**Visit note: low-power objective for a laboratory microscope**

The customer builds microscopes for teaching and hospital laboratories. They need the survey lens of the set: a 4x plan achromat objective, numerical aperture 0.10, for finding the place on a slide before a higher power is swung in. They will take 20,000 a year.

**What it works with**
- The stand is infinity-corrected, with a 180 mm tube lens and eyepieces of field number 22. The whole field must look sharp at once.
- The nosepiece has RMS ports (ISO 8038): 0.800 inch x 36 per inch, 55 degrees, right-hand. The male end may be 5 mm long at most. The objective seats on the flat face round the port.
- The specimen lies 45.06 mm from that face. Focus must fall within 0.05 mm of it, so that changing power needs only a touch of fine focus.

**Limits**
- At least 18 mm free above the slide, for fingers and forceps.
- No more than 27 mm across, to clear the neighbouring objectives.
- No more than 80 g, or the nosepiece drifts off its click.

**Use**
- Students screw it in and out by hand, at up to 0.4 N m. It must come out whole, and handling must not disturb its focus.
- The outside is wiped daily with 70% ethanol, and the front glass with a barely damp swab. It is never soaked.
- Rooms run from 5 to 40 C.
- It needs the usual red band for 4x, and the band must survive the wiping.

**Price:** our works cost should stay under 30 euros, glass included.

**Our side:** we are a precision instrument firm with CNC lathes and mills, a small press shop and a clean assembly room. Outside we have moulders, die casters, platers, painters, grinders and several optical shops.

The designer's answer:

## What the stand fixes

Focal length is 180 / 4 = 45 mm and the specimen field is 22 / 4 = 5.5 mm. At aperture 0.10 the parallel bundle leaving the objective is 2 × 45 × 0.10 = 9 mm across. Depth of field in green light is 0.00055 / 0.10² = 0.055 mm, so field curvature must stay below that.

The worst hand load is 0.4 N m. With friction of 0.2 at seat and thread, the effective arm is about 4.5 mm, so seating pulls 400 / 4.5 ≈ 89 N through the mounting thread.

## The main choices

| Question | Chosen | Weighed against it | Why the other loses |
|---|---|---|---|
| Glass | Two cemented doublets, apart | One doublet | Its field curves at about 1.4 f = 63 mm: 2.75² / (2 × 63) = 0.060 mm at the edge, over the depth of field |
| | | Three groups | Flatter, but more glass and centring, which works against the cost aim |
| Focus setting | Shift the closed lens stack on a thread | Selected shims | Each trial means opening the stack |
| Centring | One close-fitting cell, one pushed true | Two close-fitting cells | All lens and cell errors stay in, unless every fit is made dearer |
| Outside | Separate sleeve | One-piece body | Leaves the focus ring in the user's fingers |
| Nose | Rigid | Sprung | Over 18 mm of air lies ahead of it; a slide adds risk to centring |
| Metal | Brass | Aluminium | Lighter, but a softer mounting thread; 80 g leaves room for brass |

## Flattening the field

A thick meniscus in front (f about −75 mm) takes out curvature, and a biconvex doublet behind (f about +35 mm) does the focusing. With principal planes 19 mm apart, 1/f = −1/75 + 1/35.3 + 19/(75 × 35.3), so f ≈ 45 mm. The surfaces sum to a field radius near 146 mm: 2.75² / (2 × 146) = 0.026 mm at the edge. Astigmatism adds to that and must be measured.

The 9 mm aperture sits in the retainer, in parallel light. The back focal plane is more than 50 mm behind the last glass, out of reach, so light at the field's edge leans by about 4 degrees. The condenser must then fill about 0.07 + 0.10 = 0.17 aperture there; whether the customer's does is still to be asked.

## Reaching 45.06 mm without touching the air gap

Front cell, spacer and rear cell form a closed stack in a 16 mm bore. A parfocal cap on M19 x 0.5 is the front stop; a retainer on M16.5 x 0.5 clamps from behind. Turning both moves the stack whole, so focus shifts one for one and correction stays put. A 0.05 mm correction is 36 degrees of cap.

Glass and length errors together are estimated to move focus by 0.57 mm at worst, so travel is ±0.6 mm. At the ends:
- the cap's lip clears the barrel, and its front clears the sleeve's floor, by 0.2 mm;
- the cap keeps at least 2.3 mm of thread, and the retainer 2.4 mm at full height;
- the retainer stays 0.3 mm or more inside the barrel.

## Keeping four lenses on one axis

Each doublet rests on a narrow seat, its first lens centred by a pocket 1.5 mm deep. Play is 0.02 to 0.06 mm. Cooling from 20 to 5 C closes a 12 mm pocket on its glass by only 15 × 12e-6 × 12 ≈ 0.002 mm, so the brass never grips. Black, elastic adhesive fills a 0.4 mm well round the rest of the edge, and no clamping force passes through glass.

The front cell slides in the bore with at most 0.04 mm of play. The barrel's rear thread has its crests opened to 16.08 mm, so this cell passes and enters square. The rear cell has 0.15 mm of room a side. Three pins through 1.5 mm holes in the barrel push it true, and lacquer through the same holes fixes it.

## A sleeve that can be gripped

The sleeve screws over everything on M22 x 0.5 and seats on the barrel's flange. It clears the cap by 0.35 mm a side, so a grip never reaches the lenses. Its right-hand thread tightens as the objective is screwed in. Coming out, lacquer holds it: 400 / (11 × π × 22 × 2.6) ≈ 0.2 MPa over the full thread.

The front is a black cone, 15.7 mm at the mouth and 10.9 mm at the foot. Even if the bundle from the field's edge stood parallel to the axis, it would need only 10.6 mm there. A groove 1.3 mm wide and 0.4 mm deep sinks the red band's paint below the wiping cloth.

Inside, a 10 mm stop in the spacer catches light grazing the walls. Both stops are bevelled to 0.2 mm edges, which leaves little metal to glint.

## Seven turned pieces and two bought doublets

At 20,000 a year, bar turning suits every metal piece. Die casting would still need the threads, seats and bores machined. Free-cutting brass keeps cycles short.

| Piece | Material and finish | Process | What it asks of the shape |
|---|---|---|---|
| Barrel | Brass C360, bare | Turned, cross-drilled | Bore, shoulder and RMS thread in the last chucking; reliefs at threads |
| Sleeve | Brass C360, nickel-chrome; cone black | Turned, polished, plated, painted | Masked thread; no knife edge at the cone |
| Parfocal cap | Brass C360, blackened | Turned, knurled | Lip and thread in one chucking |
| Front cell | Brass C360, black paint inside | Turned | Outside, pocket and seat in one chucking |
| Spacer | Brass C360, blackened | Turned | Stop reachable from both ends |
| Rear cell | Brass C360, blackened | Turned | As the front cell |
| Retainer | Brass C360, blackened | Turned, drilled | Blind spanner holes, so no light leaks |
| Doublets, 11 and 12 mm | Coated flint and crown | Bought to prescription | Edges over 1 mm |

## Closing it up

1. Bond each doublet into its cell from the rear.
2. Screw the cap to mid-range on the barrel.
3. From the rear, load front cell, spacer and rear cell, then run in the retainer with a pin spanner.
4. On a test stand, set focus, push the rear cell true, tighten, and lacquer cap, retainer and holes.
5. Screw on the sleeve with lacquer.

## Against the customer's list

| Target | Verdict |
|---|---|
| 4x, aperture 0.10 | Met by calculation: 180 / 45 = 4.0; 4.5 / 45 = 0.10 |
| Whole field sharp | To be tested; 0.026 mm of basic curvature against 0.055 mm. Colour correction isn't shown: ray-trace it before ordering glass |
| RMS end, 5 mm at most | Met: 4.8 mm |
| Focus within 0.05 mm of 45.06 mm | To be tested on each piece at setting; drift between 5 and 40 C to be worked out |
| 18 mm free | Met: 45.06 − 23.5 = 21.6 mm |
| 27 mm across | Met: 24 mm |
| 80 g | Met: 7.6 cm³ of brass × 8.5 + 2.2 g of glass ≈ 67 g |
| 0.4 N m, comes out whole | Mounting thread met: 89 / (π × 19.3 × 1.5 × 0.8) ≈ 1.2 MPa, where even soft C360 bears about 70 in shear. Sleeve lacquer to be tested |
| Handling leaves focus alone | To be tested: the sleeve is clear of the stack at every setting, but lacquer alone locks cap and retainer |
| Ethanol, 5 to 40 C | Glass clearance met; paint, lacquer and adhesive to be tested |
| Red band | Groove provided; paint to be chosen and tested |
| Under 30 euros | Not costed; served by two doublets, free-cutting brass and pushed centring. Needs glass quotes and timed turning and assembly |

Weak spots, of which the second and third stay open:
- Only about two turns of the mounting thread bear at full height, because pilot, lead and relief share the 4.8 mm.
- The focus range exceeds the worst estimated scatter by only 0.03 mm. Measure the scatter on a first batch; if it is larger, give cap and sleeve more room or hold the front lenses' thicknesses, its largest source, more closely.
- The gap between cone and front cell is open, so a wet swab could leak in. Try it with ethanol; if any passes, the sleeve needs a seal against the front cell.
- Every objective needs its rear cell centred by hand.

design.py (build123d, millimetres) builds the pieces and their assembly, and ends with product, the parts list, where each made piece names the folder of its shop programs. Its other words: joins: how the copies of a body hold; order: each copy with the way it comes from, and how far; part_of: the larger machine; yearly: how many are made in a year; spec: the ratings, loads, sizes and flows of such a product; tolerances: datums, sizes and fits that matter, by piece.

FILE: design.py
import math

from build123d import *


EDGE = 0.2  # edge break; it clears the turning tools' nose radius
FINE_PITCH = 0.5  # sleeve, cap and retainer threads, class 6H/6g
RELIEF_W, RELIEF_OVER = 1.5, 0.2  # their reliefs: width, and diameter past the thread

# Barrel: RMS objective thread (ISO 8038, 55 degrees) and seating shoulder
RMS_D, RMS_PITCH = 20.24, 0.706
SPIGOT_L = 4.8
PILOT_D, PILOT_L = 18.6, 1.4
RMS_START_D, RMS_LEAD_L = 19.2, 0.8
RMS_RELIEF_D, RMS_RELIEF_W, RMS_RELIEF_SLOPE = 19.2, 1.1, 0.3  # the slope blunts the last turn
FLANGE_D, FLANGE_T = 23.8, 1
SHOULDER_D, FLANGE_BEVEL_H = 22.8, 0.8
BARREL_L, BODY_D = 22.3, 20.8
SLEEVE_THREAD_D, SLEEVE_THREAD_L = 22, 4.5  # M22 x 0.5, from the flange
CAP_THREAD_D, CAP_THREAD_L = 19, 3.6  # M19 x 0.5, from the front end
THREAD_LEAD = 0.4
BORE_D, BORE_LEAD_L = 16, 0.5  # H7
RETAINER_THREAD_D, BARREL_THREAD_L = 16.5, 4.5  # M16.5 x 0.5
RETAINER_CORE_D = BORE_D + 0.08  # its crests guide the front cell square into the bore
CENTRING_D, CENTRING_Z = 1.5, 12  # holes to push the rear cell true and lacquer it
CENTRING_HOLES, CENTRING_START = 3, 90

# Parfocal cap: it and the retainer shift the closed lens stack +-0.6 to set the focus
CAP_D, CAP_L = 20.8, 5.8  # knurled for the fingers
LIP_D, LIP_T = 13.4, 0.8
FOCUS_ROOM = 0.8  # between its lip and the barrel's end

# Sleeve
SLEEVE_D, SLEEVE_L, FRONT_CHAMFER = 24, 22.5, 0.6
GROOVE_FROM_FRONT, GROOVE_W, GROOVE_DEPTH = 1.9, 1.3, 0.4
CONE_D, CONE_DEPTH, CONE_ANGLE, MOUTH_BREAK = 15.7, 3.4, 35, 0.1
FRONT_T, SLEEVE_BORE_D = 3.6, 21.5  # clear of cap and front cell at every focus setting
SLEEVE_TAPPED_L = SLEEVE_THREAD_L + 0.5

# Lens stack
FRONT_POCKET_D, REAR_POCKET_D, POCKET_L = 11, 12, 1.5  # H7: each centres the first lens of a doublet
WELL_W = 0.4  # well for a black, elastic adhesive round the rest of a doublet's edge
FRONT_CELL_D = BORE_D - 0.01  # h6
FRONT_LIP_T, FRONT_CLEAR_D, RIM_CHAMFER = 0.6, 9.8, 0.4
FRONT_CELL_L, NOSE_D, NOSE_L = 5.4, 12.8, 0.8
SPACER_D, SPACER_BORE_D, SPACER_L = 15.8, 13.5, 4
GLARE_STOP_D, GLARE_STOP_T = 10, 0.8
STOP_LAND = 0.2  # both stops are bevelled to this edge
REAR_CELL_D = BORE_D - 0.3  # h9: room to centre it on the front doublet
REAR_CELL_L, REAR_LIP_T, REAR_CLEAR_D = 7, 0.8, 11
RETAINER_L, RETAINER_THREAD_L = 5.8, 3.2  # stays sunk at every focus setting
SKIRT_D, SKIRT_BORE_D = 15.3, 12.5
APERTURE_D, APERTURE_T, APERTURE_MOUTH_D = 9, 2.8, 10.2  # the stop for NA 0.10 at f 45
SPANNER_D, SPANNER_DEPTH, SPANNER_PCD = 1.2, 1.5, 13

# Doublets: f 45 together, in focus 45.06 from the shoulder. Faces count from the specimen;
# a radius under 0 is centred toward it. Radii +-0.05%, thicknesses +-0.02, indices +-0.0003;
# edged to +0/-0.02, and every face centred on that edge within 2 minutes of arc.
LENS_PLAY = 0.02
FRONT_LENS_D, REAR_LENS_D = FRONT_POCKET_D - LENS_PLAY, REAR_POCKET_D - LENS_PLAY
FRONT_RADII, FRONT_THICK = (-7.7, -15.1, -12.3), (1.5, 1.5)  # crown, flint
REAR_RADII, REAR_THICK = (70, 21.4, -15.7), (1.5, 3.5)  # flint, crown

# Heights in the product
FLANGE_Z = SPIGOT_L + FLANGE_T
CAP_THREAD_Z = BARREL_L - CAP_THREAD_L
LIP_Z = BARREL_L + FOCUS_ROOM
CAP_Z = LIP_Z + LIP_T - CAP_L
FRONT_CELL_Z = LIP_Z - FRONT_CELL_L
SPACER_Z = FRONT_CELL_Z - SPACER_L
REAR_CELL_Z = SPACER_Z - REAR_CELL_L
RETAINER_Z = REAR_CELL_Z - RETAINER_L

# Sizes that follow, each in its own piece
SLEEVE_RELIEF_D = SLEEVE_THREAD_D - 2 * THREAD_LEAD
CAP_RELIEF_D = CAP_THREAD_D - 2 * THREAD_LEAD
CAP_DEPTH = CAP_L - LIP_T
CAP_TAPPED_L = CAP_DEPTH - RELIEF_W
THROAT_D = CONE_D - 2 * CONE_DEPTH * math.tan(math.radians(CONE_ANGLE))
GROOVE_Z = SLEEVE_L - GROOVE_FROM_FRONT - GROOVE_W
FRONT_SEAT = FRONT_CELL_L + NOSE_L - FRONT_LIP_T
REAR_SEAT = REAR_CELL_L - REAR_LIP_T
SPACER_RECESS = (SPACER_L - GLARE_STOP_T) / 2
GLARE_BEVEL = GLARE_STOP_T - STOP_LAND


def disc(d, z0, z1, mode=Mode.ADD):
    """A round step, or a bore, from z0 to z1."""
    with BuildSketch(Plane.XY.offset(z0)) as section:
        Circle(d / 2)
    extrude(section.sketch, z1 - z0, mode=mode)


def rims(piece, *places):
    """The round edges at each (diameter, height)."""
    return [edge for edge in piece.edges().filter_by(GeomType.CIRCLE) for d, z in places
            if abs(2 * edge.radius - d) < 1e-4 and abs(edge.arc_center.Z - z) < 1e-4]


def bore(*points):
    """A turned hollow through these (diameter, height) points."""
    with BuildSketch(Plane.XZ) as section:
        Polygon((0, points[0][1]), *[(d / 2, z) for d, z in points], (0, points[-1][1]), align=None)
    revolve(section.sketch, Axis.Z, mode=Mode.SUBTRACT)


def lens_pocket(d, seat):
    """From a cell's rear face: the adhesive well, a lead-in, the pocket and its seat."""
    well_d, pocket_z = d + 2 * WELL_W, seat - POCKET_L
    return [(well_d + 2 * EDGE, 0), (well_d, EDGE), (well_d, pocket_z - WELL_W), (d, pocket_z), (d, seat)]


def make_barrel():
    relief_z, thread_end = SPIGOT_L - RMS_RELIEF_W, FLANGE_Z + SLEEVE_THREAD_L
    bore_z, body_end = BARREL_THREAD_L + RELIEF_W, CAP_THREAD_Z - RELIEF_W
    with BuildPart() as barrel:
        with BuildSketch(Plane.XZ):  # pilot, mounting thread, relief and bevelled flange
            Polygon((0, 0), (PILOT_D / 2, 0), (PILOT_D / 2, PILOT_L), (RMS_START_D / 2, PILOT_L),
                    (RMS_D / 2, PILOT_L + RMS_LEAD_L), (RMS_D / 2, relief_z),
                    (RMS_RELIEF_D / 2, relief_z + RMS_RELIEF_SLOPE), (RMS_RELIEF_D / 2, SPIGOT_L),
                    (SHOULDER_D / 2, SPIGOT_L), (FLANGE_D / 2, SPIGOT_L + FLANGE_BEVEL_H), (FLANGE_D / 2, FLANGE_Z),
                    (0, FLANGE_Z), align=None)
        revolve(axis=Axis.Z)
        disc(SLEEVE_RELIEF_D, FLANGE_Z, FLANGE_Z + RELIEF_W)
        disc(SLEEVE_THREAD_D, FLANGE_Z + RELIEF_W, thread_end)
        disc(BODY_D, thread_end, body_end)
        disc(CAP_RELIEF_D, body_end, CAP_THREAD_Z)
        disc(CAP_THREAD_D, CAP_THREAD_Z, BARREL_L)
        disc(RETAINER_THREAD_D, 0, BARREL_THREAD_L, Mode.SUBTRACT)
        disc(RETAINER_THREAD_D + RELIEF_OVER, BARREL_THREAD_L, bore_z, Mode.SUBTRACT)
        bore((BORE_D + 2 * EDGE, bore_z), (BORE_D, bore_z + BORE_LEAD_L), (BORE_D, BARREL_L))
        chamfer(rims(barrel, (SLEEVE_THREAD_D, thread_end), (CAP_THREAD_D, BARREL_L)), THREAD_LEAD)
        chamfer(rims(barrel, (PILOT_D, 0), (BODY_D, body_end), (BORE_D, BARREL_L)), EDGE)
        chamfer(rims(barrel, (RETAINER_THREAD_D, 0)), RELIEF_OVER / 2)
        with Locations((0, 0, CENTRING_Z)), PolarLocations(BODY_D / 2, CENTRING_HOLES, start_angle=CENTRING_START):
            Cylinder(CENTRING_D / 2, BODY_D / 2, rotation=(0, 90, 0), mode=Mode.SUBTRACT)
    return barrel.part


def make_cap():
    with BuildPart() as cap:
        disc(CAP_D, 0, CAP_L)  # the knurl is drawn plain
        disc(LIP_D, 0, CAP_L, Mode.SUBTRACT)
        disc(CAP_THREAD_D, 0, CAP_TAPPED_L, Mode.SUBTRACT)
        disc(CAP_THREAD_D + RELIEF_OVER, CAP_TAPPED_L, CAP_DEPTH, Mode.SUBTRACT)
        chamfer(rims(cap, (CAP_D, 0), (CAP_D, CAP_L), (LIP_D, CAP_DEPTH)), EDGE)
        chamfer(rims(cap, (CAP_THREAD_D, 0)), RELIEF_OVER / 2)
    return cap.part


def make_sleeve():
    with BuildPart() as sleeve:
        disc(SLEEVE_D, 0, SLEEVE_L)
        disc(SLEEVE_BORE_D, 0, SLEEVE_L - FRONT_T, Mode.SUBTRACT)
        disc(SLEEVE_THREAD_D, 0, SLEEVE_TAPPED_L, Mode.SUBTRACT)
        disc(SLEEVE_THREAD_D + RELIEF_OVER, SLEEVE_TAPPED_L, SLEEVE_TAPPED_L + RELIEF_W, Mode.SUBTRACT)
        bore((THROAT_D, 0), (THROAT_D, SLEEVE_L - CONE_DEPTH), (CONE_D, SLEEVE_L))  # shade cone
        with BuildSketch(Plane.XZ):  # ring groove
            with Locations((SLEEVE_D / 2, GROOVE_Z)):
                Rectangle(GROOVE_DEPTH, GROOVE_W, align=(Align.MAX, Align.MIN))
        revolve(axis=Axis.Z, mode=Mode.SUBTRACT)
        chamfer(rims(sleeve, (SLEEVE_D, SLEEVE_L)), FRONT_CHAMFER)
        chamfer(rims(sleeve, (CONE_D, SLEEVE_L)), MOUTH_BREAK)
        chamfer(rims(sleeve, (SLEEVE_D, 0)), EDGE)
        chamfer(rims(sleeve, (SLEEVE_THREAD_D, 0)), RELIEF_OVER / 2)
    return sleeve.part


def make_front_cell():
    top = FRONT_CELL_L + NOSE_L
    with BuildPart() as cell:
        disc(FRONT_CELL_D, 0, FRONT_CELL_L)
        disc(NOSE_D, FRONT_CELL_L, top)
        disc(FRONT_CLEAR_D, 0, top, Mode.SUBTRACT)
        bore(*lens_pocket(FRONT_POCKET_D, FRONT_SEAT))
        chamfer(rims(cell, (FRONT_CLEAR_D, top)), RIM_CHAMFER)
        chamfer(rims(cell, (FRONT_CELL_D, 0), (FRONT_CELL_D, FRONT_CELL_L), (NOSE_D, top)), EDGE)
    return cell.part


def make_spacer():
    with BuildPart() as spacer:
        disc(SPACER_D, 0, SPACER_L)
        disc(GLARE_STOP_D, 0, SPACER_L, Mode.SUBTRACT)
        disc(SPACER_BORE_D, 0, SPACER_RECESS, Mode.SUBTRACT)
        disc(SPACER_BORE_D, SPACER_L - SPACER_RECESS, SPACER_L, Mode.SUBTRACT)
        chamfer(rims(spacer, (GLARE_STOP_D, SPACER_RECESS)), GLARE_BEVEL)
        chamfer(rims(spacer, *[(d, z) for d in (SPACER_D, SPACER_BORE_D) for z in (0, SPACER_L)]), EDGE)
    return spacer.part


def make_rear_cell():
    with BuildPart() as cell:
        disc(REAR_CELL_D, 0, REAR_CELL_L)
        disc(REAR_CLEAR_D, 0, REAR_CELL_L, Mode.SUBTRACT)
        bore(*lens_pocket(REAR_POCKET_D, REAR_SEAT))
        chamfer(rims(cell, (REAR_CELL_D, 0), (REAR_CELL_D, REAR_CELL_L), (REAR_CLEAR_D, REAR_CELL_L)), EDGE)
    return cell.part


def make_retainer():
    with BuildPart() as retainer:
        disc(RETAINER_THREAD_D, 0, RETAINER_THREAD_L)
        disc(SKIRT_D, RETAINER_THREAD_L, RETAINER_L)
        disc(SKIRT_BORE_D, APERTURE_T, RETAINER_L, Mode.SUBTRACT)
        bore((APERTURE_MOUTH_D, 0), (APERTURE_D, APERTURE_T - STOP_LAND), (APERTURE_D, APERTURE_T))
        chamfer(rims(retainer, (RETAINER_THREAD_D, 0), (RETAINER_THREAD_D, RETAINER_THREAD_L)), THREAD_LEAD)
        chamfer(rims(retainer, (SKIRT_D, RETAINER_L), (SKIRT_BORE_D, RETAINER_L)), EDGE)
        with BuildSketch():  # blind holes for the pin spanner
            with PolarLocations(SPANNER_PCD / 2, 2):
                Circle(SPANNER_D / 2)
        extrude(amount=SPANNER_DEPTH, mode=Mode.SUBTRACT)
    return retainer.part


def sag(radius, r):
    """How far a lens face lies behind its vertex, r from the axis."""
    return radius - math.copysign(math.sqrt(radius**2 - r**2), radius)


def lens(d, radii, thick, index, clear_d):
    """One lens of a cemented doublet, whose first face rests on a seat of clear_d at z = 0."""
    front = sag(radii[0], clear_d / 2) - sum(thick[:index])
    reach = clear_d / 2 if index == 0 and radii[0] < 0 else d / 2  # a hollow first face ends in a flat
    with BuildPart() as glass:
        with BuildSketch(Plane.XZ):
            with BuildLine():
                near = ThreePointArc(*[(r, front - sag(radii[index], r)) for r in (0, reach / 2, reach)])
                far = ThreePointArc(*[(r, front - thick[index] - sag(radii[index + 1], r)) for r in (0, d / 4, d / 2)])
                corner = Vector(d / 2, (near @ 1).Y)
                if reach < d / 2:
                    Line(near @ 1, corner)
                Line(corner, far @ 1)
                Line(far @ 0, near @ 0)
            make_face()
        revolve(axis=Axis.Z)
        if index == 0:
            chamfer(rims(glass, (d, corner.Y)), EDGE)
    return glass.part


def make_front_crown():
    return lens(FRONT_LENS_D, FRONT_RADII, FRONT_THICK, 0, FRONT_CLEAR_D)


def make_front_flint():
    return lens(FRONT_LENS_D, FRONT_RADII, FRONT_THICK, 1, FRONT_CLEAR_D)


def make_rear_flint():
    return lens(REAR_LENS_D, REAR_RADII, REAR_THICK, 0, REAR_CLEAR_D)


def make_rear_crown():
    return lens(REAR_LENS_D, REAR_RADII, REAR_THICK, 1, REAR_CLEAR_D)


if __name__ == "__main__":
    assembly = Compound(children=[
        Location((0, 0, 0)) * make_barrel(),  # Barrel-1
        Location((0, 0, FLANGE_Z)) * make_sleeve(),  # Sleeve-1
        Location((0, 0, CAP_Z)) * make_cap(),  # Parfocal cap-1
        Location((0, 0, FRONT_CELL_Z)) * make_front_cell(),  # Front cell-1
        Location((0, 0, FRONT_CELL_Z + FRONT_SEAT)) * make_front_crown(),  # Front crown lens-1
        Location((0, 0, FRONT_CELL_Z + FRONT_SEAT)) * make_front_flint(),  # Front flint lens-1
        Location((0, 0, SPACER_Z)) * make_spacer(),  # Spacer-1
        Location((0, 0, REAR_CELL_Z)) * make_rear_cell(),  # Rear cell-1
        Location((0, 0, REAR_CELL_Z + REAR_SEAT)) * make_rear_flint(),  # Rear flint lens-1
        Location((0, 0, REAR_CELL_Z + REAR_SEAT)) * make_rear_crown(),  # Rear crown lens-1
        Location((0, 0, RETAINER_Z)) * make_retainer(),  # Retainer-1
    ])


def thread(male, d, pitch, z0, z1):
    return {"male": male, "d": d, "pitch": pitch, "from": [0, 0, z0], "to": [0, 0, z1]}


def on(d, z):
    """A point on a round piece."""
    return [d / 2, 0, z]


def cell_tolerances(d, fit, length, pocket_d, seat):
    """A cell is measured from its rear face and its outside, which are turned with the lens pocket and seat."""
    skin, face_d = on(d, length / 2), d - 1
    return {"general": FINE, "datums": [on(face_d, 0), skin], "features": [
        {"at": skin, "size": fit, "ra": 0.8},
        {"at": on(pocket_d, seat - POCKET_L / 2), "size": "H7", "position": RUN_OUT, "ra": 0.8},
        {"at": on(pocket_d - 0.7, seat), "place": SPACING}, {"at": on(face_d, length), "place": SPACING}]}


RUN_OUT = 0.02  # of the faces that centre the lenses
SPACING, ROOM = 0.02, 0.05  # +- on the lengths that set the focus, and on those that leave the stack room to shift
BRASS, FINE = "brass C360", "ISO 2768-fH"
GLASS = {"material": "glass", "finish": "clear glass"}
FRONT_DOUBLET = "cemented meniscus doublet 11 mm, glasses 517642 and 785257, coated 400-700 nm"
REAR_DOUBLET = "cemented biconvex doublet 12 mm, glasses 785257 and 487704, coated 400-700 nm"
REAR, FRONT = [0, 0, -1], [0, 0, 1]
IN_BORE = on(BORE_D, SPACER_Z + SPACER_L / 2)
GRIP = {"grip": "Sleeve-1", "at": on(SLEEVE_D, FLANGE_Z + SLEEVE_L / 2), "source": "estimated"}
RUNNING = 2  # N mm: thread friction of 0.2 under its own weight
SEATED = round(360 * (SPIGOT_L - PILOT_L - RMS_LEAD_L / 2) / RMS_PITCH)  # degrees from where the lead catches

product = {
    "name": "4x plan achromat microscope objective",
    "yearly": 20000,
    "part_of": "microscope",
    "pieces": {
        "Barrel": {"folder": "barrel", "material": BRASS, "finish": "brass", "threads": [
            thread(True, RMS_D, RMS_PITCH, PILOT_L, SPIGOT_L - RMS_RELIEF_W),  # 55 degrees, with its lead
            thread(True, SLEEVE_THREAD_D, FINE_PITCH, FLANGE_Z + RELIEF_W, FLANGE_Z + SLEEVE_THREAD_L),
            thread(True, CAP_THREAD_D, FINE_PITCH, CAP_THREAD_Z, BARREL_L),
            thread(False, RETAINER_THREAD_D, FINE_PITCH, 0, BARREL_THREAD_L)]},
        # Of the sleeve's inside only the cone is painted; its bore and thread stay bare
        "Sleeve": {"folder": "sleeve", "material": BRASS, "finish": "chrome", "inside": "matt black paint",
                   "threads": [thread(False, SLEEVE_THREAD_D, FINE_PITCH, 0, SLEEVE_TAPPED_L)]},
        "Parfocal cap": {"folder": "cap", "material": BRASS, "finish": "blackened brass",
                         "threads": [thread(False, CAP_THREAD_D, FINE_PITCH, 0, CAP_TAPPED_L)]},
        # The front cell is painted inside up to the adhesive; its pocket, seat and bond face stay bare
        "Front cell": {"folder": "front_cell", "material": BRASS, "finish": "brass", "inside": "matt black paint"},
        "Spacer": {"folder": "spacer", "material": BRASS, "finish": "blackened brass"},
        "Rear cell": {"folder": "rear_cell", "material": BRASS, "finish": "blackened brass"},
        "Retainer": {"folder": "retainer", "material": BRASS, "finish": "blackened brass",
                     "threads": [thread(True, RETAINER_THREAD_D, FINE_PITCH, 0, RETAINER_THREAD_L)]},
        # The doublets are no catalogue lenses: an optical shop grinds them to the sizes above
        "Front crown lens": {"bought": FRONT_DOUBLET, **GLASS, "grams": 0.5},
        "Front flint lens": {"bought": FRONT_DOUBLET, **GLASS, "grams": 0.4},
        "Rear flint lens": {"bought": REAR_DOUBLET, **GLASS, "grams": 0.6},
        "Rear crown lens": {"bought": REAR_DOUBLET, **GLASS, "grams": 0.7},
    },
    "joins": [
        ["Front crown lens-1", "Front cell-1", "glue"],
        ["Rear flint lens-1", "Rear cell-1", "glue"],
        ["Sleeve-1", "Barrel-1", "glue"],  # screwed on to the flange, and locked with lacquer
        ["Parfocal cap-1", "Barrel-1", "glue"],  # screwed to the focus, and locked with lacquer
        ["Rear cell-1", "Barrel-1", "glue"],  # lacquer through the centring holes, which also shuts them
        ["Retainer-1", "Barrel-1", "glue"],  # screwed in against the stack, and locked with lacquer
    ],
    "order": [
        {"group": "front group", "steps": [
            {"put": ["Front cell-1"]},
            {"put": ["Front crown lens-1", "Front flint lens-1"], "from": REAR, "travel": 10}]},
        {"group": "rear group", "steps": [
            {"put": ["Rear cell-1"]},
            {"put": ["Rear flint lens-1", "Rear crown lens-1"], "from": REAR, "travel": 10}]},
        {"put": ["Barrel-1"]},
        {"put": ["Parfocal cap-1"], "from": FRONT, "travel": 8},  # screwed on to the middle of its range
        {"put": ["@front group"], "from": REAR, "travel": 26},
        {"put": ["Spacer-1"], "from": REAR, "travel": 20},
        {"put": ["@rear group"], "from": REAR, "travel": 16},
        {"put": ["Retainer-1"], "from": REAR, "travel": 10},  # screwed in with a pin spanner
        # On the test stand, cap and retainer are turned to the focus, and three pins push the rear cell true
        {"put": ["Sleeve-1"], "from": FRONT, "travel": 20},  # screwed on over cap and holes
    ],
    "tolerances": {
        "Barrel": {"general": FINE, "datums": [on((SHOULDER_D + RMS_D) / 2, SPIGOT_L), IN_BORE], "features": [
            {"at": IN_BORE, "size": "H7", "position": RUN_OUT, "ra": 0.8},
            {"at": on(RMS_D, SPIGOT_L - RMS_RELIEF_W - RMS_PITCH), "position": RUN_OUT},
            {"at": on(CAP_THREAD_D, BARREL_L - CAP_THREAD_L / 2), "position": RUN_OUT},
            {"at": on(FLANGE_D - 1, FLANGE_Z), "place": ROOM}, {"at": on(BORE_D + 1, BARREL_L), "place": ROOM}]},
        "Parfocal cap": {"general": FINE, "datums": [on(BORE_D - 1, CAP_DEPTH), on(CAP_THREAD_D, CAP_TAPPED_L / 2)],
                         "features": [{"at": on(CAP_THREAD_D, CAP_TAPPED_L / 2), "position": RUN_OUT}]},
        "Front cell": cell_tolerances(FRONT_CELL_D, "h6", FRONT_CELL_L, FRONT_POCKET_D, FRONT_SEAT),
        "Rear cell": cell_tolerances(REAR_CELL_D, "h9", REAR_CELL_L, REAR_POCKET_D, REAR_SEAT),
        "Spacer": {"general": FINE, "datums": [on(SPACER_D - 1, 0), on(SPACER_D, SPACER_L / 2)],
                   "features": [{"at": on(SPACER_D - 1, SPACER_L), "place": SPACING}]},
        "Sleeve": {"general": FINE, "datums": [on(SLEEVE_D - 1, 0), on(SLEEVE_D, SLEEVE_L / 2)],
                   "features": [{"at": on(BORE_D, SLEEVE_L - FRONT_T), "place": ROOM}]},
        "Retainer": {"general": FINE},
    },
    "spec": {
        "size": [SLEEVE_D, SLEEVE_D, FLANGE_Z + SLEEVE_L],
        "mates": [["Barrel-1", "RMS objective"]],
        "wetted": [], "meets": ["ethanol"], "range_c": [5, 40],
        "acts": [
            {"act": "unscrew from storage case", "mate": "objective case", "from": SEATED, "to": 0, **GRIP,
             "hold": "case base", "by": ["shoulder on the case", "thread friction"],
             "curve": [[SEATED, 100], [SEATED - 20, RUNNING], [0, RUNNING]]},
            {"act": "lift", "mate": "RMS nosepiece", "from": 0, "to": 100, **GRIP, "source": "worked",
             "hold": "microscope stand", "by": ["weight"], "curve": [[0, 0.7], [100, 0.7]]},
            {"act": "turn back to the thread start", "mate": "RMS nosepiece", "from": 0, "to": -180, **GRIP,
             "hold": "microscope stand", "by": ["thread ends passing"], "curve": [[0, RUNNING], [-170, 3], [-180, 1]]},
            {"act": "screw into nosepiece", "mate": "RMS nosepiece", "from": 0, "to": SEATED, **GRIP,
             "hold": "microscope stand", "by": ["thread friction", "shoulder on the nosepiece"],
             "curve": [[0, RUNNING], [SEATED - 2, RUNNING], [SEATED, 300]]},
            {"act": "unscrew from nosepiece", "mate": "RMS nosepiece", "from": SEATED, "to": 0, **GRIP,
             "hold": "microscope stand", "by": ["shoulder on the nosepiece", "thread friction"],
             "curve": [[SEATED, 285], [SEATED - 2, RUNNING], [0, RUNNING]]},
            {"act": "wipe front lens", "mate": "lens swab", "from": 0, "to": FRONT_CLEAR_D,
             "grip": "Front crown lens-1",
             "at": [0, 0, FRONT_CELL_Z + FRONT_SEAT + sag(FRONT_RADII[0], FRONT_CLEAR_D / 2)], "hold": "Sleeve-1",
             "by": ["swab on glass"], "curve": [[0, 0.3], [FRONT_CLEAR_D, 0.3]], "source": "estimated"},
            {"act": "screw into storage case", "mate": "objective case", "from": 0, "to": SEATED, **GRIP,
             "hold": "case base", "by": ["thread friction", "shoulder on the case"],
             "curve": [[0, RUNNING], [SEATED - 20, RUNNING], [SEATED, 150]]},
        ],
    },
}
